**Background**

Border, coast and airfield posts watch wide areas day and night from masts, roofs and towers. They need a fixed pan-tilt turret that aims a day camera and a thermal camera together. A small firm that builds turntables makes it to order, one customer at a time. The next customer may bring heavier optics.

**Goals**

- Carry a zoom camera (104 x 104 x 226 mm, 3.2 kg) and a thermal camera (lens 108 mm across, 170 mm long, 1.3 kg). Rate the head for 12 kg of optics.
- Pan endlessly at 80°/s and tilt from -90° to +90° at 60°/s, reaching full speed within 1 s.
- Repeat its aim within 0.02°.
- Hold position in a 60 m/s gale, also with the power off.
- Survive a 500 N push straight on the housing round the thermal camera's lens.
- Keep the optics free of fog inside.
- Let the pan seals be changed on site with the base still bolted down.

**Constraints**

- Volume: 40 a year.
- Mounting: four M12 anchors on a 388 mm square. The turret is hoisted by crane.
- Room: in every position it stays within a cylinder 750 mm across and 1,200 mm high.
- Mass: at most 100 kg.
- Environment: IP66, -40 to +60 °C, salt air.
- Supply: 48 V DC, 150 W steady. Links are Ethernet and RS-422.
- Maker: the jaws on the workshop's milling machines open to 150 mm, and it can't heat-treat metal.

**Design reasoning**

**What the wind and a careless shoulder ask**

At 60 m/s the wind presses with 0.5 x 1.225 x 60² = 2.2 kPa. The thermal camera needs a barrel 126 mm across, 173 mm above the tilt axis, so from the front the gale turns the head with 2,205 x 0.0125 m² x 0.173 = 4.8 N m. When the head looks straight down, the wind meets the barrel's side instead, which stands out of the ball from 44 to 224 mm off the axis: 2,205 x 0.126 x 0.18 x 0.134 = 6.7 N m.

A 500 N push on that barrel gives 500 x 0.173 = 87 N m about the tilt axis. It also gives 500 x 0.582 = 291 N m on the pan bearings, whose middle lies 582 mm lower. The push is much the larger load, and I let the head yield to it.

**One ball, cameras stacked**

Side by side, the day window's 208 mm flange and the 126 mm barrel take 340 mm with a small gap. Two arms 66 mm thick and their clearances bring that to 482 mm before any drive is covered. Stacked, they fit a band 240 mm wide. The flange reaches 104 mm above the axis, then come a 6 mm gap and the barrel: 236 mm in all. That sets a ball of 240 mm radius.

Arms outside a full ball would make the head 622 mm wide, with more wind and pan inertia. So only the middle band tilts. The arms stand inside the ball's outline, 382 mm over their outsides, and fixed caps close the sphere over the drives. The band clears each arm by 5 mm and the yoke's saddle by 29 mm.

**No gears on either axis**

At a 100 mm wheel, 0.02° is 0.017 mm of tooth play. A worm would have to hold that from -40 to +60 °C, and its teeth would take the push. Frameless torque motors at 1:1 have no play and fit inside the base and one arm.

I estimate the tilting mass at 27 kg, or 34.5 kg with the full 12 kg of optics. Taken wholly at 240 mm radius, that is 2.0 kg m².

- **Tilt:** full speed in 1 s takes 2.0 x 1.05 = 2.1 N m. With the gale's 6.7 N m it is 8.8 N m, against 9 rated and 25 peak. The brake holds 12 N m.
- **Pan:** about 65 kg turns, at most 3.7 kg m², so 5.2 N m. Wind on the barrel's side adds less than 2,205 x 0.126 x 0.18 x 0.224 = 11 N m. The motor gives 15 rated and 40 peak, and the brake holds 20.

Seal drag comes on top and must be measured cold. A direct drive can't lock, hence the spring-applied brakes.

**Where the push ends**

The 87 N m drags the tilt brake round. Limit sensors act just beyond 90°. At 96° a polyurethane buffer on the band meets the right arm, 123 mm from the axis, with 87 / 0.123 = about 710 N. The keys and encoder are spared, and the tilt bearings take the buffer's thrust as a radial load.

**The pan unit in the neck**

Two 7020 angular-contact bearings, back to back, have an effective spread of about 82 mm, so 291 N m puts 3.5 kN on each. Bearings of this bore carry tens of kilonewtons. The motor, brake, encoder and 30-way slip ring hang below them on a hollow shaft. The whole unit is tried on the bench and lowered into the neck.

The housing is aluminium 6061. At +60 °C its 150 mm bore opens 0.07 mm more than the steel rings, so a seal ring clamps them endways through a ground shim. The shaft may still shift by 0.035 mm. A single reader on the 81 mm encoder ring would then err by 0.035 / 40.5 rad = 0.05°. Two opposed readers on each axis cancel this.

A lip seal and a V-ring keep the weather out. They sit on a raised collar under an overhanging table, so water runs away from them. The 110 mm land runs at 0.08 m/s at most, but ground, unhardened 304 stainless is softer than seal makers ask. Its wear is to be tested; if it grooves, it needs a bought hard sleeve.

**The tilt shafts**

The left shaft locates the ball with a pair of 7010 bearings. The right has one 6010 that can slide, so band and yoke may expand differently. Encoder and limit sensors sit left, motor and brake right. Both shafts are 304 stainless, bolted to the band from outside.

**Cast shells, turned insides**

A welded base of 6 mm steel would weigh 0.60 m² x 6 mm x 7,850 kg/m³ = 28 kg before neck and frames. Base, yoke, band, caps and rear cover are instead sand cast in aluminium A356. Forty sets a year justify patterns but not dies. Walls are mostly 4.5 to 6 mm, with thicker lands where faces are milled. The hollow yoke is also the cable way.

The foundry ages the castings, and impregnates the band and rear cover against leaks. Caps and rear cover get a cast ring that 150 mm jaws can grip, which is cut off last and isn't in the model yet. The drives' housings and plates are turned from 6061, the base's covers are laser cut from 5052, and the optical bench and camera shelf are milled.

**Keeping two cameras on one line**

The thermal camera sits in the band's barrel. The zoom camera stands on a shelf and bench inside the same casting. Four threaded sleeves aim the bench on the thermal camera, and thin nuts lock them. Eleven steel plates at the rear balance the ball, with slots for trimming.

The ball is filled with dry nitrogen. Warming from 20 to 60 °C would raise its pressure by 40/293, or 137 mbar, so a two-way valve opens at 70 mbar. A desiccant cartridge and a 40 W heater complete the protection.

**Power and signals**

Endless pan needs a slip ring. A second one in the left tilt shaft avoids twisting a bundle in a 30 mm bore, and plugs into a gas-tight feed-through. Motor and brake leads climb the right arm, signals and camera power the left. Drivers, converter, surge protectors and control board lie on a tray in the base. Sockets, earth stud and a two-channel stop switch are on the rear panel.

**Assembly and service**

The bench-built pan unit takes the table and yoke, then goes into the neck, where eight M6 screws hold it from inside the base. The band is held between the arms while shafts and housings enter from outside, locating side first. Cameras, balancing, rear cover and nitrogen follow. For a seal change the side caps come off, two eyes go into the tops of the arms and a lifting beam takes the head's weight. Then twelve M6 screws under the table's rim free the yoke, and two connectors part as it lifts. Once the slip ring's contacts are unclipped from the table's sockets, eight M8 screws free the table, and both pan seals lie open.

**Check against the brief**

- **Optics:** both cameras fit. The 12 kg rating is met on torque; the bench under the extra 7.5 kg is to be tested, and other optics need rebalancing.
- **Travel:** met for endless pan. In tilt nothing blocks ±90°, but the limit sensors trip only just beyond it, so their switching points are to be tested.
- **Speed and run-up:** met on torque; cold seal drag to be tested.
- **Aim within 0.02°:** to be tested. The encoders resolve 360/2²⁰ = 0.0003°.
- **Gale:** met. Air at -40 °C is 1.24 times as dense, so 6.7 x 1.24 = 8.3 N m against 12 in tilt, and under 11 x 1.24 = 13.6 against 20 in pan.
- **Push:** to be tested. The buffer's 710 N holds for a head at rest, and one that swings into it hits harder; buffer, post and arm must first be worked out for that blow. The price is that the head swings away and must be re-aimed.
- **Fog:** to be tested. Cooling from 20 to -40 °C would lower the pressure by 60/293, or 205 mbar, so the valve lets outside air in; how long the desiccant copes is to be worked out. The window has no wiper, so rain and salt outside remain a weakness; the buyer must say whether one is needed.
- **Seal change:** met. Slings round the head could slip and drop it, so each arm has a threaded boss on top for an M12 eye, 127 mm above the tilt axis. The head's centre of mass lies no higher than that axis, so it hangs upright. A beam with its hooks 332 mm apart keeps the slings 46 mm off the band. The two eyes come loose in the box. They are screwed in only for the lift, with the head level and the side caps off, as they would reach through the caps and can stand in the buffers' way. Between lifts, grease keeps salt water out of the threads.
- **Anchors:** met, four 14 mm holes on 388 mm.
- **Hoisting:** to be tested. Eyes on the base would lie below the centre of mass, and on two slings the turret could tip. So the whole turret hangs from the yoke's two eyes and the same beam, and the side caps go on once it stands. With the full optics each eye takes about 465 N, against a 340 kg rating. The 30 kg that don't turn hang from the pan bearings and the eight neck screws, under 40 N each. The screws and bearings in between are to be proof-loaded.
- **Room:** met. The barrel sweeps 325 mm, so 650 mm across and 734 + 325 = 1,059 mm high, within 750 and 1,200. The base's rounded corners reach 596 mm across.
- **Mass:** budget 80 kg; my sum of the pieces is nearer 87 kg. With the full 12 kg of optics that is about 95 kg, close under the 100 kg limit, without any plates to rebalance them; to be weighed. If it goes over, the base casting must lose metal.
- **IP66, temperature and salt air:** to be tested. At -40 °C the pan housing shrinks 0.1 mm onto its bearings, which adds preload and drag. The bore's fit must be worked out for this and for the 0.07 mm it opens when hot.
- **Supply:** brakes, cameras, heater, network and boards take 4.3 A x 24 V = 103 W. The balanced motors must live on the other 47 W, less the converter's loss; their draw in a gale is to be worked out, then tested.
- **Links:** met, both sockets are fitted.
- **Volume and workshop:** sand casting suits 40 a year, but the machine hours per set are still to be added up. Ageing and impregnation are left to the foundry. Pieces wider than the jaws are clamped to the machine's table; whether the table and its travel take the base, whose foot is 432 mm square, is to be checked.

design.py (build123d, millimetres) builds the pieces and their assembly, and ends with product, the parts list, where each made piece names the folder of its shop programs. Its other words: bodies: what moves as one, the first standing still; joins: how the copies of a body hold; joints: a tree, each at 0 in the pose drawn; cables: drawn only; order: each copy with the way it comes from, and how far; show: about six seconds of the product at work; yearly: how many are made in a year; spec: the ratings, loads, sizes and flows of such a product; drives: what moves each axis; tools: tool points with their payload. Part 1 of 4:

FILE: design.py
"""Electro-optical pan-tilt turret: box base, U-yoke and a ball with a day and a thermal camera; both axes direct driven."""

import math
from collections import namedtuple
from functools import cache

from build123d import *


# Pieces on the pan axis have their origin on the floor, pieces of the ball and the tilt axis at the ball's centre.
PAN_POSE, TILT_POSE = 3, 2.5
TILT_HEIGHT = 734
TILT_RANGE = 90
DRAFT = 1
INNER_R = 3  # fillets inside the castings
EDGE = 0.5  # lead-in on turned and bored edges
BREAK = 0.3  # on the cut edges that a hand meets
PLAY, MILLED_PLAY = 0.025, 0.075  # off the radius of a pilot in a turned or bored seat, and in a milled one
SLIDE, BOND = 0.025, 0.05  # on the radius: the stators' sliding fit, and the tilt rotor's glue line
NIP = 0.2  # a clamp meets what it holds this much before its own rim lands
CORD, GLAND_DEPTH, GLAND_WIDTH, STRETCH = 2, 1.6, 2.8, 0.02  # O-rings and their grooves
LEAD_IN, LEAD_ANGLE = 2, 20  # the mouth of every bore that an O-ring enters, to ISO 3601-2
FLARE = LEAD_IN * math.tan(math.radians(LEAD_ANGLE))
LAND_LEAD = (1.5, 4)  # the taper that a lip seal climbs onto its land: height and length
LEAD_WAY = 24  # open notches through which the motors' and brakes' leads pass with their plugs on
GASKET, GASKET_SET = 1.5, 1.2  # flat gaskets, free and squeezed
FOAM, FOAM_SET = 3, 2  # the base's sponge gaskets, free and in their rebates
FIT = 0.01  # bearing journals are ground this much over their size, the middle of k5

# Base
FOOT, FOOT_H, FOOT_PITCH, FOOT_HOLE = 432, 18, 388, 14  # for M12 anchor bolts
BOX, BOX_H, PLATE_EDGE, CORNER_R, CAST_R = 410, 265, 15, 18, 2
NOTCH, NOTCH_R = 40, 16
BASE_WALL, PLATE_WALL, FRAME_WALL, SILL_H = 6, 8, 18, 22
CONE_D, CONE_TOP, NECK_D, NECK_TOP, NECK_BLEND = 350, 330, 204, 349, 8
NECK_BORE, NECK_LAND, NECK_LAND_D = 176, 27, 202
EARTH_RIB_X, EARTH_RIB_W, EARTH_RIB_T, EARTH_RIB_SEAT, EARTH_SCREW_Z = 105, 20, 14, 12, 50  # behind the rear panel
PANEL_W, PANEL_H, PANEL_Z, PANEL_R, SHEET = 318, 226, 136, 4, 3
PANEL_MARGIN, PANEL_GAP = 5, 0.8
LEDGE, PANEL_LAND, REBATE_R = 9, 16, 8  # a cover lands on the ledge, and its gasket lies inside the screws
BOTTOM, BOTTOM_SEAT, BOTTOM_R = 334, 6, 12
TRAY, TRAY_SEAT, TRAY_PITCH, HATCH, HATCH_CORNER = 300, 14, 262, 294, 56

# Pan axis
HOUSING_FLANGE_D, HOUSING_TOP = 208, 357
LOWER_RING_D = 216
LOWER_RING_TOP, COLLAR_TOP, PAN_SEAL_SEAT = 380, 386.5, 372
V_RING = (140, 6.5, 8)  # V-140L: seat, section, fitted height
TABLE_FOOT, INDEX_W, INDEX_H = 384, 11, 2
TABLE_UNDER, TABLE_TOP, TABLE_PILOT_D, DRIP_GAP = LOWER_RING_TOP + V_RING[2], 408, 226, 1.5
PAN_BEARING = (100, 150, 24)  # 7020
PAN_SEAL = (110, 130, 12)
PAN_MOTOR = (92, 160, 45, 126, 8)  # bore, outside, stack, air gap circle, end winding
PAN_BRAKE = (50, 130, 26, 118)  # bore, outside, length, bolt circle
PAN_NUT = (100, 130, 18, 2)  # KM20: thread, outside, width, pitch
SHIM = 1
PAN_BEARING_TOP = 349
PAN_BEARING_FOOT = PAN_BEARING_TOP - 2 * PAN_BEARING[2]
PAN_STATOR_TOP, END_PLATE_TOP = 269, 208
PAN_HOUSING_FOOT = END_PLATE_TOP + NIP
STATOR_PIN, STATOR_PIN_IN, STATOR_CLAMP = (4, 8), 2, 2.5  # the pin that stands in each stator's keyway, and the rim that clamps the stack
PAN_SHAFT_TOP, PAN_SHAFT_WEB, PAN_ROTOR_FOOT, PAN_SHAFT_BORE, PAN_CABLE_BORE, PAN_ROTOR_KEY_Z = 398, 12, 222, 76, 36, 252
PAN_SHAFT_FOOT = PAN_ROTOR_FOOT + NIP
HUB_FLANGE, END_PLATE, END_HUB_FOOT, SET_SCREW_Z, SET_SCREW_L = 8, 8, 138, 141.5, 4
END_PLATE_FOOT = END_PLATE_TOP - END_PLATE
SKIRT, SKIRT_BORE, SENSOR_PLATE, SENSOR_PILOT, SENSOR_PLATE_D = 29, 136, 6, 2, 154
SKIRT_FOOT = END_PLATE_FOOT - SKIRT
PAN_ENCODER_Z = SKIRT_FOOT - SENSOR_PLATE
PAN_KEY_Z = END_PLATE_FOOT - PAN_BRAKE[2] / 2
PAN_LEAD_R, PAN_LEAD_WAY_R = 71, 61  # the pan motor's lead, and where its notch ends
SLIP_D, SLIP_L, SLIP_PIN_D = 56, 84, 4
FORK_X, FORK_FOOT, FORK_W, FORK_LEG, FORK_T, FORK_BEND, FORK_PIN = 46, 24, 24, 40, 2, 2, 35

# Yoke, at its parting plane
HUB_D, HUB_Z, HUB_EDGE, HUB_SLOPE = 260, 398, 424, 45
YOKE_OUT, YOKE_IN, YOKE_DEPTH, YOKE_R = 191, 125, 140, 3
ARM_FOOT_X, ARM_FOOT_Z, ARM_KNEE, SADDLE, SADDLE_R = 133, 405, 461, 465, 54
RIB_TOP, RIB_TIP, RIB_H = 28, 6, 3.5
YOKE_WALL, HUB_RIM_TOP = 5, 418
HEAD_PLUG_R, HEAD_PLUG_PITCH, HEAD_PLUG, HEAD_PLUG_EAR, HEAD_PLUG_EAR_W, HEAD_BOSS_D = 66, 70, (22, 58, 19), 3, 14, 11  # the connectors between table and yoke
HEAD_BOSS_Z = TABLE_TOP + 2 * HEAD_PLUG[2]
DRUM_D, DRUM_FACE, DRUM_MOUTH, DRUM_RIM, DRUM_SEAT, DRUM_BORE = 208, 204, 188, 13, 142, 100
EYE_X, EYE_SEAT, EYE_BOSS_D = 166, 127, 32  # bosses on the drums, their height from the tilt axis; the two M12 eyes are loose, and go in only for a lift

# Tilt axis, measured from the ball's centre
TILT_BEARING = (50, 80, 16)  # 7010 and 6010
TILT_SEAL = (60, 80, 8)
TILT_MOTOR = (98, 150, 25, 116, 7.5)
TILT_BRAKE = (20, 94, 20, 82)
TILT_NUT = (50, 70, 11, 1.5)  # KM10
SMALL_NUT = (40, 56, 8, 1.5)  # DIN 70852
SHAFT_SEAT, SHAFT_FLANGE_D, SHAFT_FLANGE, SPIGOT_D, SPIGOT_L, CABLE_BORE = 112, 96, 12, 60, 10, 30
NOSE, TILT_BEARING_X, TILT_FLANGE_D, TILT_FLANGE = 126, 137, 184, 7
FLOAT = 1  # the least that the floating bearing can slide either way
TILT_STATOR_X, CUP_D, ROTOR_NUT_X, ROTOR_KEY_X, BRAKE_KEY_X = 162, 162, 179, 164, 211
BRAKE_PLATE_X, BRAKE_PLATE_RIM, BRAKE_X, BRAKE_PILOT, TILT_LEAD_WAY_R = 195.5, 4.5, 201, 1, 56
CUP_END, CUP_NOTCH = BRAKE_PLATE_X - NIP, 14  # the motor's lead leaves through the notch
ENCODER_BOSS_D, ENCODER_BOSS_END, ENCODER_X, ENCODER_PLATE_D, CLAMP_BORE = 104, 172, 181, 150, 72
ENCODER = (40, 81, 11)  # bore, scale diameter, length over the hub
READER_R, READER_PITCH, READER_PIN_R, READER_PIN_PITCH = 58, 28, 50, 26
READER_ANGLES = (0, 180)  # on each axis, opposed readers cancel the ring's run-out and the shaft's play
STOP_ARM_T, STOP_ARM_W, STOP_ARM_L, STOP_ARM_D, SHAFT_FLAT = 3, 20, 72, 56, 18
STOP_ARM_X = ENCODER_X + ENCODER[2]
SWITCH_R, SWITCH_ANGLE = 59, 100
STOP_R, STOP_ANGLE, STOP_BOSS_D, STOP_BOSS_X = 150, 96, 24, 99  # there a buffer on the band meets the yoke's right arm
POST_D, POST_H, POST_RIM, BUFFER_BORE, BUFFER_D, BUFFER_H = 20, 28, 2, 19.5, 32, 26
FEED_D, FEED_T, FEED_L, FEED_HEAD = 48, 3, 12, 8  # the gas-tight feed-through
TILT_SLIP_HEAD, TILT_FORK_ANGLE = (26, 212, 220), 45  # diameter and ends of the tilt slip ring's fixed head
COVER_SPIGOT, COVER_FLANGE, COVER_FACE, COVER_WALL, COVER_FLOOR, COVER_TOP = 8, 4, 209, 4, 223, 230
BIG_KEY, SMALL_KEY = (8, 7, 20, 4), (6, 6, 14, 3.5)  # DIN 6885 A: width, height, length, depth in the shaft

# Ball
BALL_R, BAND_HALF, SEAM = 240, 120, 1.5
BALL_WALL, CAP_WALL, CAP_GAP, CAP_PILOT_D = 4.5, 5, 1.5, 24
BARREL_D, BARREL_Z, BARREL_FACE, BARREL_BLEND = 126, 173, 224, 6
BEZEL_D, BEZEL_BORE, BEZEL_T = 123, 104, 5
LENS_D, LENS_SEAT, LENS_BOSS, LENS_NECK_D, LENS_PIN_R = 108, 199, 191, 94, 50.5
LENS_PIN_L, LENS_PIN_IN = 16, 5  # it enters the camera's keyway well before the O-ring grips
WINDOW_D, WINDOW_FACE, RETAINER_D, RETAINER_T, OPENING_D, OPENING_MOUTH = 208, 219, 177, 8, 123, 132
WINDOW_SEAT, WINDOW_BORE, WINDOW_BACK, WINDOW_BOSS = 207, 180, 197, 191
GLASS_D, GLASS_T = 140, 6
GLASS_SEAT = WINDOW_FACE - RETAINER_T - GLASS_T - 2 * GASKET_SET
SHAFT_BOSS_D, SHAFT_BOSS_X = 106, 94
REAR_SPLIT, REAR_RIM, REAR_OPEN_R, REAR_OPEN_X, REAR_SCREW_R, REAR_SCREW_X, REAR_FLANGE = 160, 13, 155, 100, 166, 111, 6
REAR_CORD, REAR_GROOVE, REAR_GROOVE_DEPTH, REAR_GROOVE_OUT = 3, 4, 2.3, 5  # the rear O-ring's groove, and its way round the opening
PORT_Z, PORT_SEAT, PORT_BOSS = 45, 229, 219  # fill valve and desiccant
BENCH_Y, BENCH_T, BENCH_W, BENCH_TOP, BENCH_FOOT, BENCH_X, BENCH_Z, BENCH_PIN_Z = 80, 8, 192, 118, -132, 84, 70, 56
PAD_X, PAD_W, PAD_L, EARTH_PAD_Z = 74, 34, 13, 112
ADJUSTER_D, ADJUSTER_L, ADJUSTER_GAP = 14, 18, 1  # the bench stands this far off its pads, on four threaded sleeves that aim it
ADJUSTER_NUT = (17, 2.5)  # flats and height of the thin nut that locks each sleeve in the bench and takes up its thread's play
PAD_Y = BENCH_Y - ADJUSTER_GAP
CAMERA, CAMERA_DROP, CAMERA_FRONT, CAMERA_GLASS, CAMERA_RING = 104, 6, 150, 65, 86
CAMERA_L, SHELF_T, SHELF_L, SHELF_W = 226, 16, 180, 84
SHELF_TOP = -CAMERA_DROP - CAMERA / 2
WEIGHTS, WEIGHT_W, WEIGHT_H, WEIGHT_T, WEIGHT_DROP, WEIGHT_PITCH, WEIGHT_TRIM = 11, 140, 60, 6, 10, 116, 8
HEATER_X, GYRO_X, PLUG_WINDOW = 66, -66, 64
CONTROL_BOARD, PAYLOAD_BOARD, BOARD_T, BOARD_MARGIN, BOARD_LIFT = (140, 80), (110, 60), 1.6, 5, 8

# Frames: each has its z axis pointing out of the face that it names.
PAN = Rot(0, 0, PAN_POSE)
CENTRE = Pos(0, 0, TILT_HEIGHT)
YOKE = PAN * CENTRE
BALL = YOKE * Rot(-TILT_POSE, 0, 0)
FLIP = Rot(180, 0, 0)
FRONT, REAR = Rot(90, 0, 0), Rot(-90, 0, 0)
RIGHT, LEFT = Rot(0, 90, 0), Rot(0, 0, 180) * Rot(0, 90, 0)  # x points down on both sides
SIDES = (LEFT, RIGHT)
BARREL = Pos(0, 0, BARREL_Z) * FRONT
FACES = [Rot(0, 0, a) * Pos(0, -BOX / 2, PANEL_Z) * FRONT for a in (0, 90, 270, 180)]  # the rear comes last
UP, DOWN = (Align.CENTER, Align.CENTER, Align.MIN), (Align.CENTER, Align.CENTER, Align.MAX)

PITCH = {3: 0.5, 4: 0.7, 5: 0.8, 6: 1, 8: 1.25, 10: 1, 12: 1.75, 14: 1, 20: 1.5}
CLEARANCE = {3: 3.4, 4: 4.5, 5: 5.5, 6: 6.6, 8: 9}
DRILL_POINT = 140

# A set of like holes: where their mouths lie, "tap", "drill" or "ream", size, depth, and a counterbore (diameter, depth).
Holes = namedtuple("Holes", "places kind d depth through sink", defaults=(False, None))
# A slot that takes the second of two dowels; it runs along the x axis of its place, toward the first.
Slot = namedtuple("Slot", "place d depth through", defaults=(False,))
SLOT_PLAY, SLOT_RUN = 0.03, 2


def ring(count, d, z=0, start=0, frame=Location()):
    """Places on a bolt circle."""
    return [frame * Rot(0, 0, start + 360 * k / count) * Pos(d / 2, 0, z) for k in range(count)]


def grid(xs, ys, z=0, frame=Location()):
    return [frame * Pos(x, y, z) for y in ys for x in xs]


def pair(pitch):
    return (-pitch / 2, pitch / 2)


def lifted(places, by):
    return [p * Pos(0, 0, by) for p in places]


def flipped(places):
    return [p * FLIP for p in places]


def within(frames, places):
    return [f * p for f in frames for p in places]


def through(places, screw, thickness, sink=None):
    """Clearance holes in a piece that lies on the tapped holes at places."""
    return Holes(lifted(places, thickness), "drill", CLEARANCE[screw], thickness, True, sink)


def heads(holes):
    """Where the screws in a set of clearance holes bear."""
    return lifted(holes.places, -holes.sink[1] if holes.sink else 0)


def drilled(holes):
    """Diameter and full-diameter depth of the drill that makes a set of holes."""
    if holes.kind == "tap":
        return round((holes.d - PITCH[holes.d]) * 10 + 0.01) / 10, holes.depth + 2 * PITCH[holes.d]
    return (round(holes.d - 0.2, 1), holes.depth + 1) if holes.kind == "ream" else (holes.d, holes.depth)


def make_holes(*sets):
    """Cuts sets of holes in the piece being built."""
    for holes in sets:
        d, depth = drilled(holes)
        with Locations(*holes.places):
            Cylinder(holes.d / 2, holes.depth, align=DOWN, mode=Mode.SUBTRACT)
            if holes.sink:
                Cylinder(holes.sink[0] / 2, holes.sink[1], align=DOWN, mode=Mode.SUBTRACT)
            if not holes.through:
                point = d / 2 / math.tan(math.radians(DRILL_POINT / 2))
                with Locations((0, 0, -depth)):
                    Cylinder(d / 2, depth, align=UP, mode=Mode.SUBTRACT)
                    Cone(0, d / 2, point, align=DOWN, mode=Mode.SUBTRACT)


def mouth_d(holes):
    return holes.sink[0] if holes.sink else holes.d


def break_mouths(*sets):
    """Chamfers the mouths of sets of holes in a flat face of the piece being built."""
    for holes in sets:
        with Locations(*holes.places):
            Cone(mouth_d(holes) / 2 - BREAK, mouth_d(holes) / 2 + BREAK, 2 * BREAK, align=DOWN, mode=Mode.SUBTRACT)


def slot_plan(slot):
    with BuildSketch() as plan:
        SlotCenterToCenter(SLOT_RUN, slot.d + SLOT_PLAY)
    return plan.sketch


def make_slot(slot):
    extrude(slot.place * slot_plan(slot), -slot.depth, mode=Mode.SUBTRACT)


def section(*corners, blends=()):
    """Half section of a round piece through corners (r, z) or (r, z, chamfer); blends (r, z, radius) round others."""
    with BuildSketch(Plane.XZ) as half:
        with BuildLine():
            Polyline(*[c[:2] for c in corners], close=True)
        make_face()
        for r, z, size in (c for c in corners if len(c) == 3):
            chamfer(half.vertices().sort_by_distance((r, z, 0))[0], size)
        for r, z, radius in blends:
            fillet(half.vertices().sort_by_distance((r, z, 0))[0], radius)
    return half.sketch


def gland(bore, z):
    """Section of the O-ring groove in a pilot that enters that bore."""
    floor, low, high = bore / 2 - GLAND_DEPTH, z - GLAND_WIDTH / 2, z + GLAND_WIDTH / 2
    return section((floor, low), (bore / 2, low), (bore / 2, high), (floor, high))


def flared(bore, mouth, inward):
    """The two corners of an O-ring's lead-in, from the face into the bore; inward is 1 or -1 along z."""
    return [(bore / 2 + FLARE, mouth), (bore / 2, mouth + inward * LEAD_IN)]


def journal(bore, low, high):
    """Section of a bearing's ground seat."""
    return section((bore / 2 - 1, low), ((bore + FIT) / 2, low), ((bore + FIT) / 2, high), (bore / 2 - 1, high))


def rod(d, start, end, frames=(Location(),), mode=Mode.ADD):
    """A cylinder from start to end along the z axis of each frame."""
    with Locations(*lifted(frames, min(start, end))):
        Cylinder(d / 2, abs(end - start), align=UP, mode=mode)


def bored(d, mouth, floor, frames=(Location(),)):
    """A seat from mouth to floor along the z axis of each frame, with the lead-in that an O-ring needs."""
    rod(d, mouth, floor, frames, Mode.SUBTRACT)
    with Locations(*[p * (FLIP if floor > mouth else Location()) for p in lifted(frames, mouth)]):
        Cone(d / 2, d / 2 + FLARE, LEAD_IN, align=DOWN, mode=Mode.SUBTRACT)


def lead_way(inner):
    """Plan of a notch for leads, open toward +x."""
    with BuildSketch() as plan:
        with Locations((inner, 0)):
            RectangleRounded(2 * LEAD_WAY, LEAD_WAY, LEAD_WAY / 2 - 3, align=(Align.MIN, Align.CENTER))
    return plan.sketch


# Hole patterns of the base
PANEL_SEAT = -SHEET
PANEL_X, PANEL_Y = PANEL_W / 2 - PANEL_MARGIN, PANEL_H / 2 - PANEL_MARGIN
PANEL_SPOTS = grid((-PANEL_X, -PANEL_X / 3, PANEL_X / 3, PANEL_X), (-PANEL_Y, PANEL_Y)) + grid((-PANEL_X, PANEL_X), (0,))
BOTTOM_X = BOTTOM / 2 - PANEL_MARGIN
BOTTOM_SPOTS = within([Rot(0, 0, a) for a in range(0, 360, 90)], grid((-BOTTOM_X * 0.75, 0, BOTTOM_X * 0.75), (BOTTOM_X,)))
UNDERSIDE, TRAY_FRAME = Pos(0, 0, BOTTOM_SEAT) * FLIP, Pos(0, 0, TRAY_SEAT - SHEET)
FOOT_HOLES = Holes(grid(pair(FOOT_PITCH), pair(FOOT_PITCH), 0, FLIP), "drill", FOOT_HOLE, FOOT_H, True)
PANEL_TAPS = Holes(within(FACES, lifted(PANEL_SPOTS, PANEL_SEAT)), "tap", 4, 9)
BOTTOM_TAPS = Holes(within([UNDERSIDE], BOTTOM_SPOTS), "tap", 4, 9)
TRAY_TAPS = Holes(flipped(grid(pair(TRAY_PITCH), pair(TRAY_PITCH), TRAY_SEAT)), "tap", 4, SILL_H - TRAY_SEAT, True)
NECK_SPOTS = flipped(ring(8, 190, NECK_TOP, 22.5))  # the screws come up from inside the base
NECK_HOLES = through(NECK_SPOTS, 6, NECK_LAND)
BASE_EARTH_TAP = Holes([FACES[3] * Pos(EARTH_RIB_X, EARTH_SCREW_Z - PANEL_Z, -EARTH_RIB_SEAT)], "tap", 5, EARTH_RIB_T, True)

# Hole patterns of the yoke
HUB_TAPS = Holes(flipped(ring(12, 240, HUB_Z, 15)), "tap", 6, 14)
HUB_DOWEL = Holes(flipped(ring(1, 240, HUB_Z, 90)), "ream", 6.05, 14)
HEAD_PLUGS = [Rot(0, 0, a) * Pos(HEAD_PLUG_R, 0) for a in (180, 0)]  # left and right; x points out toward the arm
HEAD_PLUG_SPOTS = grid((0,), pair(HEAD_PLUG_PITCH))
HEAD_PLUG_TAPS = Holes(flipped(within(HEAD_PLUGS, lifted(HEAD_PLUG_SPOTS, HEAD_BOSS_Z))), "tap", 4, 8.5)
YOKE_EARTH_TAP = Holes([Pos(0, -HEAD_PLUG_R, HEAD_BOSS_Z) * FLIP], "tap", 5, 8.5)
DRUMS = [CENTRE * side for side in SIDES]
TILT_FLANGE_SPOTS = ring(8, 172, DRUM_SEAT, 22.5)
COVER_PITCH = 198
COVER_SPOTS = ring(8, COVER_PITCH, DRUM_FACE, 22.5)
DRUM_TAPS = Holes(within(DRUMS, TILT_FLANGE_SPOTS), "tap", 5, 10.5)
COVER_TAPS = Holes(within(DRUMS, COVER_SPOTS), "tap", 4, 9.2)
EYE_TAPS = Holes(grid(pair(2 * EYE_X), (0,), TILT_HEIGHT + EYE_SEAT), "tap", 12, 22)

# Hole patterns of the band
SHAFT_SPOTS, SHAFT_PIN_SPOT = ring(6, 80, SHAFT_SEAT, 30), ring(1, 80, SHAFT_SEAT, 60)
BAND_TAPS = Holes(within(SIDES, SHAFT_SPOTS), "tap", 6, 12.5)
BAND_DOWELS = Holes(within(SIDES, SHAFT_PIN_SPOT), "ream", 6, 7)
POST_ANGLE = STOP_ANGLE + math.degrees(math.asin((YOKE_DEPTH + BUFFER_D) / 2 / STOP_R))
POST_SPOTS = [Rot(0, 0, a) * Pos(STOP_R, 0, BAND_HALF) for a in pair(2 * POST_ANGLE)]
POST_TAPS = Holes(within([RIGHT], POST_SPOTS), "tap", 8, 14)
WINDOW_SPOTS, BEZEL_SPOTS = ring(16, 196, WINDOW_SEAT), ring(6, 115, BARREL_FACE - BEZEL_T, 30)
WINDOW_TAPS = Holes(within([FRONT], WINDOW_SPOTS), "tap", 5, 9.5)
BEZEL_TAPS = Holes(within([BARREL], BEZEL_SPOTS), "tap", 3, 7.5)
LENS_PIN_SPOT = [Pos(0, -LENS_PIN_R, LENS_SEAT)]
LENS_PIN = Holes(within([BARREL], LENS_PIN_SPOT), "ream", 3, LENS_PIN_IN)
REAR_SIDE_SPOTS = grid(pair(2 * REAR_SCREW_X), (-108, -36, 36, 108))
REAR_END_SPOTS = [Rot(0, 0, a + b) * Pos(REAR_SCREW_R, 0) for a in (90, 270) for b in (-30, -10, 10, 30)]
REAR_SPOTS = REAR_SIDE_SPOTS + REAR_END_SPOTS
REAR_PIN_SPOTS = grid(pair(2 * REAR_SCREW_X), (0,))
REAR_TAPS = Holes(within([REAR], lifted(REAR_SPOTS, REAR_SPLIT)), "tap", 4, 9.2)
REAR_DOWELS = Holes(within([REAR], lifted(REAR_PIN_SPOTS, REAR_SPLIT)), "ream", 4, 6)
BENCH_SPOTS = grid(pair(2 * BENCH_X), pair(2 * BENCH_Z), PAD_Y)
BENCH_PIN_SPOTS = grid(pair(2 * BENCH_X), (-BENCH_PIN_Z,), PAD_Y)  # both above the axis, so that the bench fits one way up only
BENCH_TAPS = Holes(within([REAR], BENCH_SPOTS), "tap", 6, PAD_L, True)
BENCH_DOWELS = Holes(within([REAR], BENCH_PIN_SPOTS), "ream", 6, 7)
BAND_EARTH_TAP = Holes([REAR * Pos(-BENCH_X, -EARTH_PAD_Z, PAD_Y)], "tap", 5, PAD_L, True)


# ---------------------------------------------------------------- outer bodies


def box_plan(inset, notch_inset):
    """The box in plan: a square whose corners are notched for the anchor bolts."""
    with BuildSketch() as plan:
        Rectangle(BOX - 2 * inset, BOX - 2 * inset)
        with GridLocations(BOX, BOX, 2, 2):
            RectangleRounded(2 * (NOTCH + notch_inset), 2 * (NOTCH + notch_inset), NOTCH_R + notch_inset, mode=Mode.SUBTRACT)
        if inset:
            fillet([v for v in plan.vertices() if max(abs(v.X), abs(v.Y)) > BOX / 2 - inset - 0.01], INNER_R + 1)
    return plan.sketch


@cache
def base_skin():
    with BuildPart() as skin:
        with BuildSketch():
            RectangleRounded(FOOT, FOOT, CORNER_R)
        extrude(amount=FOOT_H)
        fillet(skin.edges().group_by(Axis.Z)[-1], CAST_R)
        with BuildSketch(Plane.XY.offset(BOX_H - PLATE_EDGE)):
            RectangleRounded(BOX, BOX, CORNER_R)
        extrude(amount=PLATE_EDGE)
        fillet(skin.edges().group_by(Axis.Z)[-1], CAST_R)
        extrude(Plane.XY.offset(FOOT_H) * box_plan(0, 0), BOX_H - PLATE_EDGE - FOOT_H)
        fillet(skin.faces().filter_by(Plane.XY).sort_by(Axis.Z)[1].inner_wires()[0].edges(), CAST_R)
        lean = (NECK_TOP - CONE_TOP) * math.tan(math.radians(DRAFT))
        cone = section((0, BOX_H), (CONE_D / 2, BOX_H), (NECK_D / 2 + lean, CONE_TOP), (NECK_D / 2, NECK_TOP), (0, NECK_TOP),
                       blends=[(NECK_D / 2 + lean, CONE_TOP, NECK_BLEND)])
        revolve(cone, Axis.Z)
        fillet([e for e in skin.edges().filter_by(GeomType.CIRCLE) if abs(e.center().Z - BOX_H) < 0.01 and e.is_closed], CAST_R)
    return skin.part


def yoke_outline(inset=0):
    """The U of the yoke, seen from the front."""
    with BuildSketch(Plane.XZ) as outline:
        with BuildLine():
            half = Polyline((0, ARM_FOOT_Z), (ARM_FOOT_X, ARM_FOOT_Z), (YOKE_OUT, ARM_KNEE), (YOKE_OUT, TILT_HEIGHT), (YOKE_IN, TILT_HEIGHT), (YOKE_IN, SADDLE), (0, SADDLE))
            mirror(half, Plane.YZ)
        make_face()
        fillet([v for v in outline.vertices() if abs(v.Y - SADDLE) < 0.01 and abs(v.X) > 1], SADDLE_R)
        if inset:
            offset(amount=-inset, kind=Kind.INTERSECTION)
        fillet([v for v in outline.vertices() if v.Y < SADDLE + inset and abs(v.X) > YOKE_IN], 2 * YOKE_R)
    return outline.sketch


def hub_radius(z):
    return HUB_D / 2 - (z - HUB_EDGE) / math.tan(math.radians(HUB_SLOPE))


@cache
def yoke_skin():
    lean = math.tan(math.radians(DRAFT))
    with BuildPart() as hub:
        top = SADDLE + RIB_H
        revolve(section((0, HUB_Z), (HUB_D / 2, HUB_Z), (HUB_D / 2, HUB_EDGE), (hub_radius(top), top), (0, top), blends=[(HUB_D / 2, HUB_EDGE, YOKE_R)]), Axis.Z)
        for z, width, proud in ((HUB_EDGE - 1, RIB_TIP - 1, -0.5), (HUB_EDGE + RIB_H, RIB_TIP, RIB_H), (top, RIB_TOP, RIB_H / 2)):  # the rib that tapers down the front slope
            crest = hub_radius(z) + proud
            with BuildSketch(Plane.XY.offset(z)):
                with Locations((0, -crest)):
                    Trapezoid(width + 6, 2 * RIB_H, 64, align=(Align.CENTER, Align.MAX), rotation=180)
        loft(ruled=True)
        with BuildSketch(Plane.YZ):  # the saddle falls away from the parting
            Polygon((0, SADDLE), (HUB_D, SADDLE - HUB_D * lean), (HUB_D, top + 1), (-HUB_D, top + 1), (-HUB_D, SADDLE - HUB_D * lean), align=None)
        extrude(amount=HUB_D, both=True, mode=Mode.SUBTRACT)
    with BuildPart() as drums:
        rod(DRUM_D, YOKE_IN - 1, DRUM_FACE, DRUMS)
        rod(EYE_BOSS_D, -EYE_TAPS.depth - 10, 0, EYE_TAPS.places)
        with BuildSketch(Plane.XY.offset(TILT_HEIGHT)):  # their inner faces keep the arms' draft
            wide = YOKE_IN + DRUM_D * lean
            Polygon((YOKE_IN, 0), (wide, DRUM_D), (-wide, DRUM_D), (-YOKE_IN, 0), (-wide, -DRUM_D), (wide, -DRUM_D), align=None)
        extrude(amount=DRUM_D, both=True, mode=Mode.SUBTRACT)
    with BuildPart() as skin:
        extrude(yoke_outline(), YOKE_DEPTH / 2, taper=DRAFT)
        fillet([e for e in skin.edges().group_by(Axis.Y)[0] if e.center().Z < TILT_HEIGHT - 2], YOKE_R)
        mirror(about=Plane.XZ)
        add([hub.part, drums.part])
    return skin.part


@cache
def band_skin(stock=0):
    """The centre band with its barrel, as far as the rear cover; stock lies on its flat faces."""
    with BuildPart() as skin:
        with Locations(RIGHT * Rot(0, 0, 20)):
            Sphere(BALL_R)
        with Locations(BARREL * Rot(0, 0, -90)):
            Cylinder(BARREL_D / 2, BALL_R, align=UP)
        fillet([e for e in skin.edges() if e.geom_type not in (GeomType.CIRCLE, GeomType.LINE) and e.length > 1], BARREL_BLEND)
        with Locations((0, -BARREL_FACE - stock, 0)):
            Box(2 * (BAND_HALF + stock), BARREL_FACE + REAR_SPLIT + 2 * stock, 4 * BALL_R, align=(Align.CENTER, Align.MIN, Align.CENTER), mode=Mode.INTERSECT)
    return skin.part


@cache
def cap_skin(rim=BAND_HALF + SEAM):
    with BuildPart() as skin:
        Sphere(BALL_R)
        split(bisect_by=Plane.XY.offset(rim))
    return skin.part


# ---------------------------------------------------------------- base


def hatch_plan():
    """The opening in the base's floor; its filled corners carry the tray."""
    with BuildSketch() as plan:
        Rectangle(HATCH, HATCH)
        chamfer(plan.vertices(), HATCH_CORNER)
        fillet(plan.vertices(), BOTTOM_R)
    return plan.sketch


@cache
def base_room():
    """All that is hollow in the base casting."""
    with BuildPart() as room:
        ceiling = BOX_H - PLATE_WALL
        extrude(Plane.XY.offset(SILL_H) * box_plan(FRAME_WALL, BASE_WALL), ceiling - SILL_H)
        fillet(room.edges().group_by(Axis.Z)[0] + room.edges().group_by(Axis.Z)[-1], INNER_R)
        inside = BASE_WALL / math.sin(math.atan2(CONE_TOP - BOX_H, (CONE_D - NECK_D) / 2))
        revolve(section((0, ceiling), (CONE_D / 2 - inside, ceiling), (CONE_D / 2 - inside, BOX_H), (NECK_LAND_D / 2, NECK_TOP - NECK_LAND), (0, NECK_TOP - NECK_LAND)), Axis.Z)
        extrude(hatch_plan(), SILL_H)
        with BuildSketch(*lifted(FACES, -FRAME_WALL)):
            RectangleRounded(PANEL_W - 2 * PANEL_LAND, PANEL_H - 2 * PANEL_LAND, REBATE_R)
        extrude(amount=FRAME_WALL)
        with BuildSketch(*BASE_EARTH_TAP.places):  # the rib for the earth screw stands on the sill
            with Locations((0, EARTH_RIB_W / 2)):
                RectangleRounded(EARTH_RIB_W, EARTH_SCREW_Z, INNER_R, align=(Align.CENTER, Align.MAX))
        extrude(amount=-EARTH_RIB_T, mode=Mode.SUBTRACT)
    return room.part


def recess(width, height, radius, gap=PANEL_GAP):
    with BuildSketch() as plan:
        RectangleRounded(width + 2 * gap, height + 2 * gap, radius + gap)
    return plan.sketch


def rebate(width, height, radius=REBATE_R, gap=0):
    """Where the gasket of a cover of that size lies."""
    return recess(width - 2 * LEDGE, height - 2 * LEDGE, radius, gap)


def make_base():
    with BuildPart() as base:
        add(base_skin())
        add(base_room(), mode=Mode.SUBTRACT)
        bored(NECK_BORE, NECK_TOP, BOX_H)
        for face in FACES:
            extrude(face * recess(PANEL_W, PANEL_H, PANEL_R), PANEL_SEAT, mode=Mode.SUBTRACT)
            extrude(face * rebate(PANEL_W, PANEL_H), PANEL_SEAT - FOAM_SET, mode=Mode.SUBTRACT)
        extrude(recess(BOTTOM, BOTTOM, BOTTOM_R), BOTTOM_SEAT, mode=Mode.SUBTRACT)
        extrude(rebate(BOTTOM, BOTTOM, BOTTOM_R), BOTTOM_SEAT + FOAM_SET, mode=Mode.SUBTRACT)
        extrude(recess(TRAY, TRAY, BOTTOM_R, 0), TRAY_SEAT, mode=Mode.SUBTRACT)
        frames = [base.faces().filter_by(Plane(face)).sort_by_distance((face * Pos(0, -PANEL_H / 2 - 2 * PANEL_GAP)).position)[0] for face in FACES]
        chamfer([e for frame in frames for e in frame.inner_wires()[0].edges()] + list(base.faces().sort_by(Axis.Z)[0].edges()), BREAK)
        make_holes(FOOT_HOLES, PANEL_TAPS, BOTTOM_TAPS, TRAY_TAPS, NECK_HOLES, BASE_EARTH_TAP)
    return base.part


PANEL_HOLES = through(PANEL_SPOTS, 4, SHEET)
BOTTOM_HOLES = through(BOTTOM_SPOTS, 4, SHEET)
SOCKET_ROW, POWER_HOLE, DATA_HOLE, STOP_HOLE, VENT_HOLE = -35, 24.2, 16.2, 22.3, 12.2
POWER_AT, ETHERNET_AT, SERIAL_AT, STOP_AT, EARTH_AT = grid((50, 0, -40, -100, 105), (SOCKET_ROW,), SHEET)
VENT_AT = Pos(105, 65, SHEET)
WASHER, WASHER_SET = 1.3, 1.1  # sealing washers, free and squeezed
ON_WASHER = Pos(0, 0, WASHER_SET)
REAR_PANEL_HOLES = [Holes(places, "drill", d, SHEET, True) for places, d in (
    ([POWER_AT], POWER_HOLE), ([ETHERNET_AT, SERIAL_AT], DATA_HOLE), ([STOP_AT], STOP_HOLE), ([VENT_AT], VENT_HOLE), ([EARTH_AT], CLEARANCE[6]))]


def make_panel():
    with BuildPart() as panel:
        with BuildSketch():
            RectangleRounded(PANEL_W, PANEL_H, PANEL_R)
        extrude(amount=SHEET)
        chamfer(panel.edges().filter_by(Plane.XY), BREAK)
        make_holes(PANEL_HOLES)
    return panel.part


def make_rear_panel():
    with BuildPart() as panel:
        add(make_panel())
        make_holes(*REAR_PANEL_HOLES)
    return panel.part


def make_panel_gasket():
    with BuildPart() as gasket:
        with BuildSketch():
            add(rebate(PANEL_W, PANEL_H, gap=-EDGE))
            RectangleRounded(PANEL_W - 2 * PANEL_LAND, PANEL_H - 2 * PANEL_LAND, REBATE_R, mode=Mode.SUBTRACT)
        extrude(amount=FOAM)
    return gasket.part


def make_bottom_cover():
    with BuildPart() as cover:
        with BuildSketch():
            RectangleRounded(BOTTOM, BOTTOM, BOTTOM_R)
        extrude(amount=SHEET)
        make_holes(BOTTOM_HOLES)
    return cover.part


def make_bottom_gasket():
    with BuildPart() as gasket:
        with BuildSketch():
            add(rebate(BOTTOM, BOTTOM, BOTTOM_R, -EDGE))
            RectangleRounded(TRAY, TRAY, BOTTOM_R, mode=Mode.SUBTRACT)
        extrude(amount=FOAM)
    return gasket.part


# Units on the tray: length, width, height and place
Unit = namedtuple("Unit", "length width height")
EAR, EAR_T = 10, 2
CONVERTER, DRIVER, NETWORK, SURGE, GUARD, GYRO = Unit(140, 80, 32), Unit(90, 55, 28), Unit(70, 55, 26), Unit(74, 45, 34), Unit(72, 45, 28), Unit(30, 30, 22)
CONVERTER_AT = Pos(0, -98, SHEET)
SURGE_AT, GUARD_AT, NETWORK_AT = (Pos(x, 98, SHEET) * Rot(0, 0, 90) for x in (-52, 0, 56))
DRIVERS_AT = [Pos(x, 0, SHEET) * Rot(0, 0, 90) for x in (114, -114)]  # pan, tilt
CONTROL_AT = Pos(0, 8, SHEET)


def ear_spots(unit):
    return grid(pair(unit.length + EAR), pair(unit.width - EAR))


def board_spots(size):
    return grid(pair(size[0] - 2 * BOARD_MARGIN), pair(size[1] - 2 * BOARD_MARGIN))


TRAY_UNITS = [(CONVERTER_AT, CONVERTER), (NETWORK_AT, NETWORK), (SURGE_AT, SURGE), (GUARD_AT, GUARD)] + [(at, DRIVER) for at in DRIVERS_AT]
UNIT_SPOTS = [at * p for at, unit in TRAY_UNITS for p in ear_spots(unit)]
CONTROL_SPOTS = within([CONTROL_AT], board_spots(CONTROL_BOARD))
UNIT_TAPS = Holes(UNIT_SPOTS + CONTROL_SPOTS, "tap", 3, SHEET, True)
TRAY_HOLES = through(grid(pair(TRAY_PITCH), pair(TRAY_PITCH)), 4, SHEET)


def make_tray():
    with BuildPart() as tray:
        with BuildSketch():
            RectangleRounded(TRAY - 2 * PANEL_GAP, TRAY - 2 * PANEL_GAP, BOTTOM_R)
        extrude(amount=SHEET)
        make_holes(TRAY_HOLES, UNIT_TAPS)
    return tray.part


def board(size):
    with BuildPart() as bare:
        with BuildSketch():
            RectangleRounded(*size, 3)
        extrude(amount=BOARD_T)
        make_holes(Holes(lifted(board_spots(size), BOARD_T), "drill", 3.2, BOARD_T, True))
    return bare.part


def make_control_board():
    return board(CONTROL_BOARD)


def make_payload_board():
    return board(PAYLOAD_BOARD)


# ---------------------------------------------------------------- pan axis

RING_SPOTS = ring(4, 166, HOUSING_TOP)
END_SPOTS = flipped(ring(6, 168, PAN_HOUSING_FOOT))
HUB_SPOTS = flipped(ring(6, 84, PAN_SHAFT_FOOT))
NECK_GLAND, RING_GLAND, SHAFT_GLAND, TABLE_GLAND = NECK_TOP - 8, HOUSING_TOP - 4, TABLE_UNDER + 5, HUB_Z + 5


def stator_pin(size, frame):
    """The hole for the pin that keeps a stator from turning, halfway up its stack on the side away from the leads."""
    return Holes([frame * LEFT * Pos(0, 0, size[1] / 2 - STATOR_PIN_IN + STATOR_PIN[1])], "ream", STATOR_PIN[0], STATOR_PIN[1], True)


PAN_LEADS = Rot(0, 0, 90)  # x points to the side where the leads leave
PAN_STATOR = Pos(0, 0, PAN_STATOR_TOP - PAN_MOTOR[2]) * PAN_LEADS
PAN_STATOR_PIN = stator_pin(PAN_MOTOR, PAN_STATOR * Pos(0, 0, PAN_MOTOR[2] / 2))
PAN_PIN_HOLE = Holes(lifted(PAN_STATOR_PIN.places, STATOR_PIN_IN), "ream", STATOR_PIN[0], STATOR_PIN[1] + 1, True)
PAN_HOUSING_HOLES = (through(flipped(NECK_SPOTS), 6, HOUSING_TOP - NECK_TOP), Holes(RING_SPOTS, "tap", 5, 9), Holes(END_SPOTS, "tap", 4, 9.2))


def pan_housing_section():
    bearing, stator, pilot, flange = PAN_BEARING[1] / 2, PAN_MOTOR[1] / 2 + SLIDE, NECK_BORE / 2 - MILLED_PLAY, HOUSING_FLANGE_D / 2
    shoulder, step = PAN_BEARING_FOOT - 5, NECK_TOP - NECK_LAND + 4
    return section(
        *flared(PAN_BEARING[1], HOUSING_TOP, -1)[::-1], (flange, HOUSING_TOP, EDGE), (flange, NECK_TOP, EDGE), (pilot, NECK_TOP), (pilot, step), (pilot - EDGE, step - 2),
        (pilot - EDGE, PAN_HOUSING_FOOT, EDGE), (stator, PAN_HOUSING_FOOT, EDGE), (stator, PAN_STATOR_TOP), (stator - 2, PAN_STATOR_TOP),
        (stator - 2, shoulder), (bearing - 5, shoulder), (bearing - 5, PAN_BEARING_FOOT), (bearing, PAN_BEARING_FOOT))


def make_pan_housing():  # only its flange shows
    with BuildPart() as housing:
        revolve(pan_housing_section(), Axis.Z)
        revolve(gland(NECK_BORE, NECK_GLAND), Axis.Z, mode=Mode.SUBTRACT)
        make_holes(*PAN_HOUSING_HOLES, PAN_PIN_HOLE)
    return housing.part


NECK_TAPS = Holes(lifted(NECK_SPOTS, NECK_TOP - HOUSING_TOP), "tap", 6, 12)
LOWER_RING_HOLES = through(RING_SPOTS, 5, LOWER_RING_TOP - HOUSING_TOP)


def lower_seal_ring_section():
    """Water runs off its top, which has no rim; both seals sit on the raised collar and are changed from above."""
    outer, pilot, seal, collar, foot = LOWER_RING_D / 2, PAN_BEARING[1] / 2 - PLAY, PAN_SEAL[1] / 2, V_RING[0] / 2, PAN_BEARING_TOP + SHIM
    return section(
        (seal, COLLAR_TOP, 2 * EDGE), (collar, COLLAR_TOP, EDGE), (collar, LOWER_RING_TOP), (outer, LOWER_RING_TOP, 2 * EDGE),
        (outer, HOUSING_TOP, 2 * EDGE), (pilot, HOUSING_TOP), (pilot, foot, EDGE), (seal - 3, foot, EDGE), (seal - 3, PAN_SEAL_SEAT), (seal, PAN_SEAL_SEAT))


def make_lower_seal_ring():
    with BuildPart() as lower:
        revolve(lower_seal_ring_section(), Axis.Z)
        revolve(gland(PAN_BEARING[1], RING_GLAND), Axis.Z, mode=Mode.SUBTRACT)
        make_holes(LOWER_RING_HOLES, NECK_TAPS)
    return lower.part


TABLE_SPOTS, TABLE_PIN_SPOT = ring(8, 58, PAN_SHAFT_TOP, 22.5), ring(1, 84, PAN_SHAFT_TOP, 90)
TABLE_WEB = TABLE_TOP - PAN_SHAFT_TOP
TABLE_HOLES = (through(TABLE_SPOTS, 8, TABLE_WEB), Holes(lifted(TABLE_PIN_SPOT, TABLE_WEB), "ream", 6.05, TABLE_WEB, True),
               Holes(within(HEAD_PLUGS, lifted(HEAD_PLUG_SPOTS, TABLE_TOP)), "tap", 4, 8.5))
RIM_HOLES, RIM_DOWEL = through(HUB_TAPS.places, 6, HUB_Z - TABLE_FOOT, (11, 6.5)), Holes(flipped(HUB_DOWEL.places), "ream", 6, 11)


def pan_table_section():
    pilot, drip, seat = TABLE_PILOT_D / 2 - MILLED_PLAY, LOWER_RING_D / 2 + DRIP_GAP, PAN_BEARING[0]
    return section(
        (PAN_CABLE_BORE / 2, TABLE_TOP, 4 * EDGE), (pilot, TABLE_TOP, 2 * EDGE), (pilot, HUB_Z), (HUB_D / 2, HUB_Z, EDGE), (HUB_D / 2, TABLE_FOOT, 2 * EDGE), (drip, TABLE_FOOT, EDGE),
        (drip, TABLE_UNDER), *flared(seat, TABLE_UNDER, 1), (seat / 2, PAN_SHAFT_TOP), (PAN_CABLE_BORE / 2, PAN_SHAFT_TOP, EDGE))


def index_notch():
    """The notch in front, to prise the yoke off by."""
    with BuildSketch() as notch:
        with Locations((0, -HUB_D / 2)):
            RectangleRounded(INDEX_W, 4 * INDEX_H, INDEX_H)
    return notch.sketch


def make_pan_table():  # carries the yoke by its rim, which alone shows
    with BuildPart() as table:
        revolve(pan_table_section(), Axis.Z)
        revolve(gland(TABLE_PILOT_D, TABLE_GLAND), Axis.Z, mode=Mode.SUBTRACT)
        extrude(Pos(0, 0, HUB_Z) * index_notch(), -INDEX_H, mode=Mode.SUBTRACT)
        make_holes(*TABLE_HOLES, RIM_HOLES, RIM_DOWEL)
    return table.part


def shim(bearing):
    """Ground to fit, so that the clamp ring bears on the outer rings; drawn for bearings of full width, and up to 0.8 thicker for narrow ones."""
    with BuildPart() as ground:
        with BuildSketch():
            Circle(bearing[1] / 2 - 0.3)
            Circle(bearing[1] / 2 - bearing[2] / 4 - 0.5, mode=Mode.SUBTRACT)
        extrude(amount=SHIM)
    return ground.part


def make_pan_shim():
    return shim(PAN_BEARING)


def make_tilt_shim():
    return shim(TILT_BEARING)


PAN_SHAFT_HOLES = (Holes(TABLE_SPOTS, "tap", 8, PAN_SHAFT_WEB, True), Holes(TABLE_PIN_SPOT, "ream", 6, 7), Holes(HUB_SPOTS, "tap", 4, 9.2))
PAN_THREAD = (PAN_BEARING_FOOT - 3, PAN_BEARING_FOOT - PAN_NUT[2] - 1)
PAN_RELIEF = (PAN_NUT[0] / 2 - 1.5, PAN_THREAD[0], PAN_BEARING_FOOT + 1)
PAN_JOURNAL = (PAN_BEARING[0], PAN_RELIEF[2], PAN_BEARING_TOP)


def relief(radius, low, high):
    """Section of the run-out groove behind a thread."""
    return section((radius, low), (radius + 3, low), (radius + 3, high), (radius, high))


def key_seat(key, shaft_d, z):
    """The frame on the floor of a keyway, its x along the shaft."""
    return Pos(shaft_d / 2 - key[3], 0, z) * RIGHT


def key_plan(key):
    with BuildSketch() as plan:
        SlotOverall(key[2], key[0])
    return plan.sketch


def cut_keyway(key, seat):
    extrude(seat * key_plan(key), key[1], mode=Mode.SUBTRACT)

PAN_ROTOR_KEY = key_seat(BIG_KEY, PAN_MOTOR[0], PAN_ROTOR_KEY_Z)
PAN_LAND = (PAN_SEAL[0], PAN_BEARING_TOP, TABLE_UNDER - EDGE)


def pan_shaft_section():
    seat, collar, rotor, web = PAN_BEARING[0] / 2, PAN_SEAL[0] / 2, PAN_MOTOR[0] / 2 - PLAY, PAN_SHAFT_TOP - PAN_SHAFT_WEB
    return section(
        (PAN_CABLE_BORE / 2, PAN_SHAFT_TOP, EDGE), (seat - MILLED_PLAY, PAN_SHAFT_TOP, 2 * EDGE), (seat - MILLED_PLAY, PAN_LAND[2]), (collar - LAND_LEAD[0], PAN_LAND[2]),
        (collar, PAN_LAND[2] - LAND_LEAD[1]), (collar, PAN_BEARING_TOP, EDGE), (seat, PAN_BEARING_TOP), (seat, PAN_THREAD[1] + 1.5), (seat - 1.5, PAN_THREAD[1]),
        (seat - 1.5, PAN_STATOR_TOP + 2), (rotor, PAN_STATOR_TOP + 2), (rotor, PAN_SHAFT_FOOT, EDGE), (PAN_SHAFT_BORE / 2, PAN_SHAFT_FOOT, EDGE),
        (PAN_SHAFT_BORE / 2, web), (PAN_CABLE_BORE / 2, web))


def make_pan_shaft():
    with BuildPart() as shaft:
        revolve(pan_shaft_section(), Axis.Z)
        revolve(journal(*PAN_JOURNAL), Axis.Z)
        revolve(gland(PAN_BEARING[0], SHAFT_GLAND), Axis.Z, mode=Mode.SUBTRACT)
        revolve(relief(*PAN_RELIEF), Axis.Z, mode=Mode.SUBTRACT)
        cut_keyway(BIG_KEY, PAN_ROTOR_KEY)
        make_holes(*PAN_SHAFT_HOLES)
    return shaft.part


END_HUB_KEY = key_seat(BIG_KEY, PAN_BRAKE[0], PAN_KEY_Z)
END_HUB_NUT_Z = PAN_ENCODER_Z - ENCODER[2]
END_HUB_THREAD = (END_HUB_NUT_Z - 1, END_HUB_NUT_Z - SMALL_NUT[2] - 1)
TAIL_R = SMALL_NUT[0] / 2 - 1.2  # shaft ends and reliefs under that nut's thread
END_HUB_RELIEF = (TAIL_R, END_HUB_THREAD[0], END_HUB_NUT_Z + 2)
END_HUB_HOLES = through(lifted(HUB_SPOTS, NIP), 4, HUB_FLANGE)


def set_screw_taps(z):
    """For the two screws that hold a slip ring in the end of a shaft."""
    return Holes([Rot(0, 0, a) * Pos(TAIL_R, 0, z) * RIGHT for a in (90, 180)], "tap", 3, TAIL_R - CABLE_BORE / 2 + 1, True)


PAN_SET_TAPS = set_screw_taps(SET_SCREW_Z)


def end_hub_section():
    pilot, flange, brake, seat = PAN_SHAFT_BORE / 2 - PLAY, PAN_BEARING[0] / 2, PAN_BRAKE[0] / 2 - PLAY, ENCODER[0] / 2
    under, top = PAN_ROTOR_FOOT - HUB_FLANGE, PAN_ROTOR_FOOT + 3
    return section(
        (CABLE_BORE / 2, under), (CABLE_BORE / 2 + 1, under + 1), (CABLE_BORE / 2 + 1, top, 2 * EDGE), (pilot, top, EDGE), (pilot, PAN_ROTOR_FOOT), (flange, PAN_ROTOR_FOOT, EDGE), (flange, under, EDGE),
        (brake, under), (brake, PAN_ENCODER_Z, EDGE), (seat, PAN_ENCODER_Z), (seat, END_HUB_THREAD[1] + seat - TAIL_R), (TAIL_R, END_HUB_THREAD[1]),
        (TAIL_R, END_HUB_FOOT, EDGE), (CABLE_BORE / 2, END_HUB_FOOT, EDGE))


def make_end_hub():  # its flange clamps the keyed rotor against the shaft's shoulder
    with BuildPart() as hub:
        revolve(end_hub_section(), Axis.Z)
        revolve(relief(*END_HUB_RELIEF), Axis.Z, mode=Mode.SUBTRACT)
        cut_keyway(BIG_KEY, END_HUB_KEY)
        make_holes(END_HUB_HOLES, PAN_SET_TAPS)
    return hub.part


SKIRT_PITCH = (SKIRT_BORE + SENSOR_PLATE_D) / 2
PAN_BRAKE_SPOTS = flipped(ring(4, PAN_BRAKE[3], END_PLATE_FOOT, 45))
SKIRT_SPOTS, SKIRT_PIN_SPOT = flipped(ring(4, SKIRT_PITCH, SKIRT_FOOT, 45)), flipped(ring(1, SKIRT_PITCH, SKIRT_FOOT))
END_PLATE_HOLES = (through(lifted(END_SPOTS, NIP), 4, END_PLATE), Holes(PAN_BRAKE_SPOTS, "tap", 5, END_PLATE, True), Holes(SKIRT_SPOTS, "tap", 4, 11.5), Holes(SKIRT_PIN_SPOT, "ream", 4, 7))


def end_plate_section():
    pilot, outer, bore, brake, stack = PAN_MOTOR[1] / 2 - PLAY, NECK_BORE / 2 - EDGE, PAN_BRAKE[0] / 2 + 8, PAN_BRAKE[1] / 2 + PLAY, PAN_STATOR_TOP - PAN_MOTOR[2]
    return section(
        (bore, END_PLATE_TOP, EDGE), (pilot - STATOR_CLAMP, END_PLATE_TOP), (pilot - STATOR_CLAMP, stack), (pilot, stack, EDGE), (pilot, END_PLATE_TOP),
        (outer, END_PLATE_TOP, EDGE), (outer, END_PLATE_FOOT, EDGE), (SENSOR_PLATE_D / 2, END_PLATE_FOOT), (SENSOR_PLATE_D / 2, SKIRT_FOOT, EDGE), (SKIRT_BORE / 2, SKIRT_FOOT, EDGE),
        (SKIRT_BORE / 2, END_PLATE_FOOT - 2), (brake, END_PLATE_FOOT - 2, EDGE), (brake, END_PLATE_FOOT), (bore, END_PLATE_FOOT, EDGE))


def make_end_plate():  # clamps the stator, and centres the brake and the sensor plate
    with BuildPart() as plate:
        revolve(end_plate_section(), Axis.Z)
        extrude(Pos(0, 0, SKIRT_FOOT) * PAN_LEADS * lead_way(PAN_LEAD_WAY_R), PAN_STATOR_TOP - SKIRT_FOOT, mode=Mode.SUBTRACT)
        make_holes(*END_PLATE_HOLES)
    return plate.part


READER_SPOTS, READER_PIN_SPOTS = grid((READER_R,), pair(READER_PITCH)), grid((READER_PIN_R,), pair(READER_PIN_PITCH))
FORK_SPOTS = grid((-FORK_X - FORK_FOOT + 9,), pair(FORK_W - 10))
PAN_ENCODER_AT = Pos(0, 0, PAN_ENCODER_Z) * FLIP
PAN_READERS, PAN_FORK_AT = [PAN_ENCODER_AT * Rot(0, 0, a) for a in READER_ANGLES], PAN_ENCODER_AT * Rot(0, 0, -90)
SENSOR_T = SENSOR_PLATE + SENSOR_PILOT
SENSOR_PLATE_HOLES = (through(SKIRT_SPOTS, 4, SENSOR_PLATE), Holes(within(PAN_READERS, READER_SPOTS), "tap", 3, SENSOR_T, True),
                      Holes(within(PAN_READERS, READER_PIN_SPOTS), "ream", 3, 4.5), Holes(within([PAN_FORK_AT], FORK_SPOTS), "tap", 4, SENSOR_T, True))
SENSOR_PLATE_SLOT = Slot(lifted(SKIRT_PIN_SPOT, SENSOR_PLATE)[0], 4, SENSOR_PLATE, True)


def sensor_plate_section():
    bore, pilot, outer, top = ENCODER[1] / 2 + 2, SKIRT_BORE / 2 - PLAY, SENSOR_PLATE_D / 2 + 2, SKIRT_FOOT + SENSOR_PILOT
    return section((bore, top, EDGE), (pilot, top, EDGE), (pilot, SKIRT_FOOT), (outer, SKIRT_FOOT, EDGE), (outer, PAN_ENCODER_Z, EDGE), (bore, PAN_ENCODER_Z, EDGE))


def make_sensor_plate():
    with BuildPart() as plate:
        revolve(sensor_plate_section(), Axis.Z)
        extrude(Pos(0, 0, PAN_ENCODER_Z) * PAN_LEADS * lead_way(PAN_LEAD_WAY_R), SENSOR_T, mode=Mode.SUBTRACT)
        make_holes(*SENSOR_PLATE_HOLES)
        make_slot(SENSOR_PLATE_SLOT)
    return plate.part


FORK_HOLES = through(FORK_SPOTS, 4, FORK_T)
FORK_SLOT, FORK_SLOT_W = FORK_LEG - FORK_PIN + 2, SLIP_PIN_D + 0.4


def make_slip_ring_fork():  # one for each axis
    with BuildPart() as fork:
        with BuildSketch(Plane.XZ):
            Polygon((-FORK_X - FORK_FOOT, 0), (-FORK_X, 0), (-FORK_X, FORK_LEG), (-FORK_X - FORK_T, FORK_LEG), (-FORK_X - FORK_T, FORK_T), (-FORK_X - FORK_FOOT, FORK_T), align=None)
            fillet(vertices().sort_by_distance((-FORK_X, 0, 0))[0], FORK_BEND + FORK_T)
            fillet(vertices().sort_by_distance((-FORK_X - FORK_T, FORK_T, 0))[0], FORK_BEND)
        extrude(amount=FORK_W / 2, both=True)
        with BuildSketch(Plane.YZ.offset(-FORK_X)):
            with Locations((0, FORK_LEG)):
                SlotCenterToCenter(2 * FORK_SLOT, FORK_SLOT_W, rotation=90)
        extrude(amount=-FORK_T, mode=Mode.SUBTRACT)
        make_holes(FORK_HOLES)
    return fork.part


# ---------------------------------------------------------------- yoke and tilt axis


@cache
def yoke_room():
    """The cable way from the hub, which is open below, up both arms, and the drums that hold the tilt drive."""
    with BuildPart() as room:
        extrude(yoke_outline(YOKE_WALL + 1), YOKE_DEPTH / 2 - YOKE_WALL, both=True)
        fillet([e for e in room.edges() if abs(e.center().Y) > 1 and e.center().Z < TILT_HEIGHT - 2 * YOKE_WALL], INNER_R)
        rod(DRUM_D - 2 * YOKE_WALL, YOKE_IN, DRUM_SEAT, DRUMS, Mode.SUBTRACT)
        roof, slant = SADDLE - YOKE_WALL - 2, YOKE_WALL * math.sqrt(2)
        revolve(section((0, HUB_Z), (HUB_D / 2 - YOKE_WALL, HUB_Z), (HUB_D / 2 - YOKE_WALL, HUB_EDGE + YOKE_WALL - slant), (hub_radius(roof) - slant, roof), (0, roof)), Axis.Z)
        split(bisect_by=Plane.XY.offset(HUB_RIM_TOP))
        rod(HEAD_BOSS_D, 0, HEAD_BOSS_Z - SADDLE, HEAD_PLUG_TAPS.places + YOKE_EARTH_TAP.places, Mode.SUBTRACT)
        rod(DRUM_D - 2 * YOKE_WALL, DRUM_SEAT, DRUM_FACE - DRUM_RIM, DRUMS)
        rod(EYE_BOSS_D, -EYE_TAPS.depth - 10, 0, EYE_TAPS.places, Mode.SUBTRACT)  # metal under the eyes' threads
    return room.part


def make_yoke():
    with BuildPart() as yoke:
        add(yoke_skin())
        add(yoke_room(), mode=Mode.SUBTRACT)
        bored(TABLE_PILOT_D, HUB_Z, HUB_RIM_TOP)
        bored(DRUM_MOUTH, DRUM_FACE, DRUM_SEAT, DRUMS)
        bored(DRUM_BORE, DRUM_SEAT, BAND_HALF, DRUMS)
        make_holes(HUB_TAPS, HUB_DOWEL, HEAD_PLUG_TAPS, YOKE_EARTH_TAP, DRUM_TAPS, COVER_TAPS, EYE_TAPS)
    return yoke.part


TILT_FLANGE_HOLES = through(TILT_FLANGE_SPOTS, 5, TILT_FLANGE)
CLAMP_SPOTS = ring(6, 92, ENCODER_BOSS_END)
CLAMP_TAPS = Holes(CLAMP_SPOTS, "tap", 4, 8.7)
NOSE_GLAND, SPIGOT_GLAND, COVER_GLAND = DRUM_SEAT - 6, SHAFT_SEAT - 5.5, DRUM_FACE - 4.5
MOTOR_FLOOR = TILT_BEARING_X + TILT_BEARING[2]


def housing_nose(lip_end):
    """What both tilt housings share: seal seat, pilot and flange, from the bearing's bore round to the flange's back."""
    seal, pilot, flange, lip = TILT_SEAL[1] / 2, DRUM_BORE / 2 - PLAY, TILT_FLANGE_D / 2, CLAMP_BORE / 2
    seat = NOSE + TILT_SEAL[2]
    return [(TILT_BEARING[1] / 2, lip_end), (lip, lip_end), (lip, seat), (seal, seat), (seal, NOSE, EDGE), (pilot, NOSE, 2 * EDGE), (pilot, DRUM_SEAT),
            (flange, DRUM_SEAT, EDGE), (flange, DRUM_SEAT + TILT_FLANGE, EDGE)]


TILT_STATOR, TILT_STATOR_END = Pos(0, 0, TILT_STATOR_X), TILT_STATOR_X + TILT_MOTOR[2]
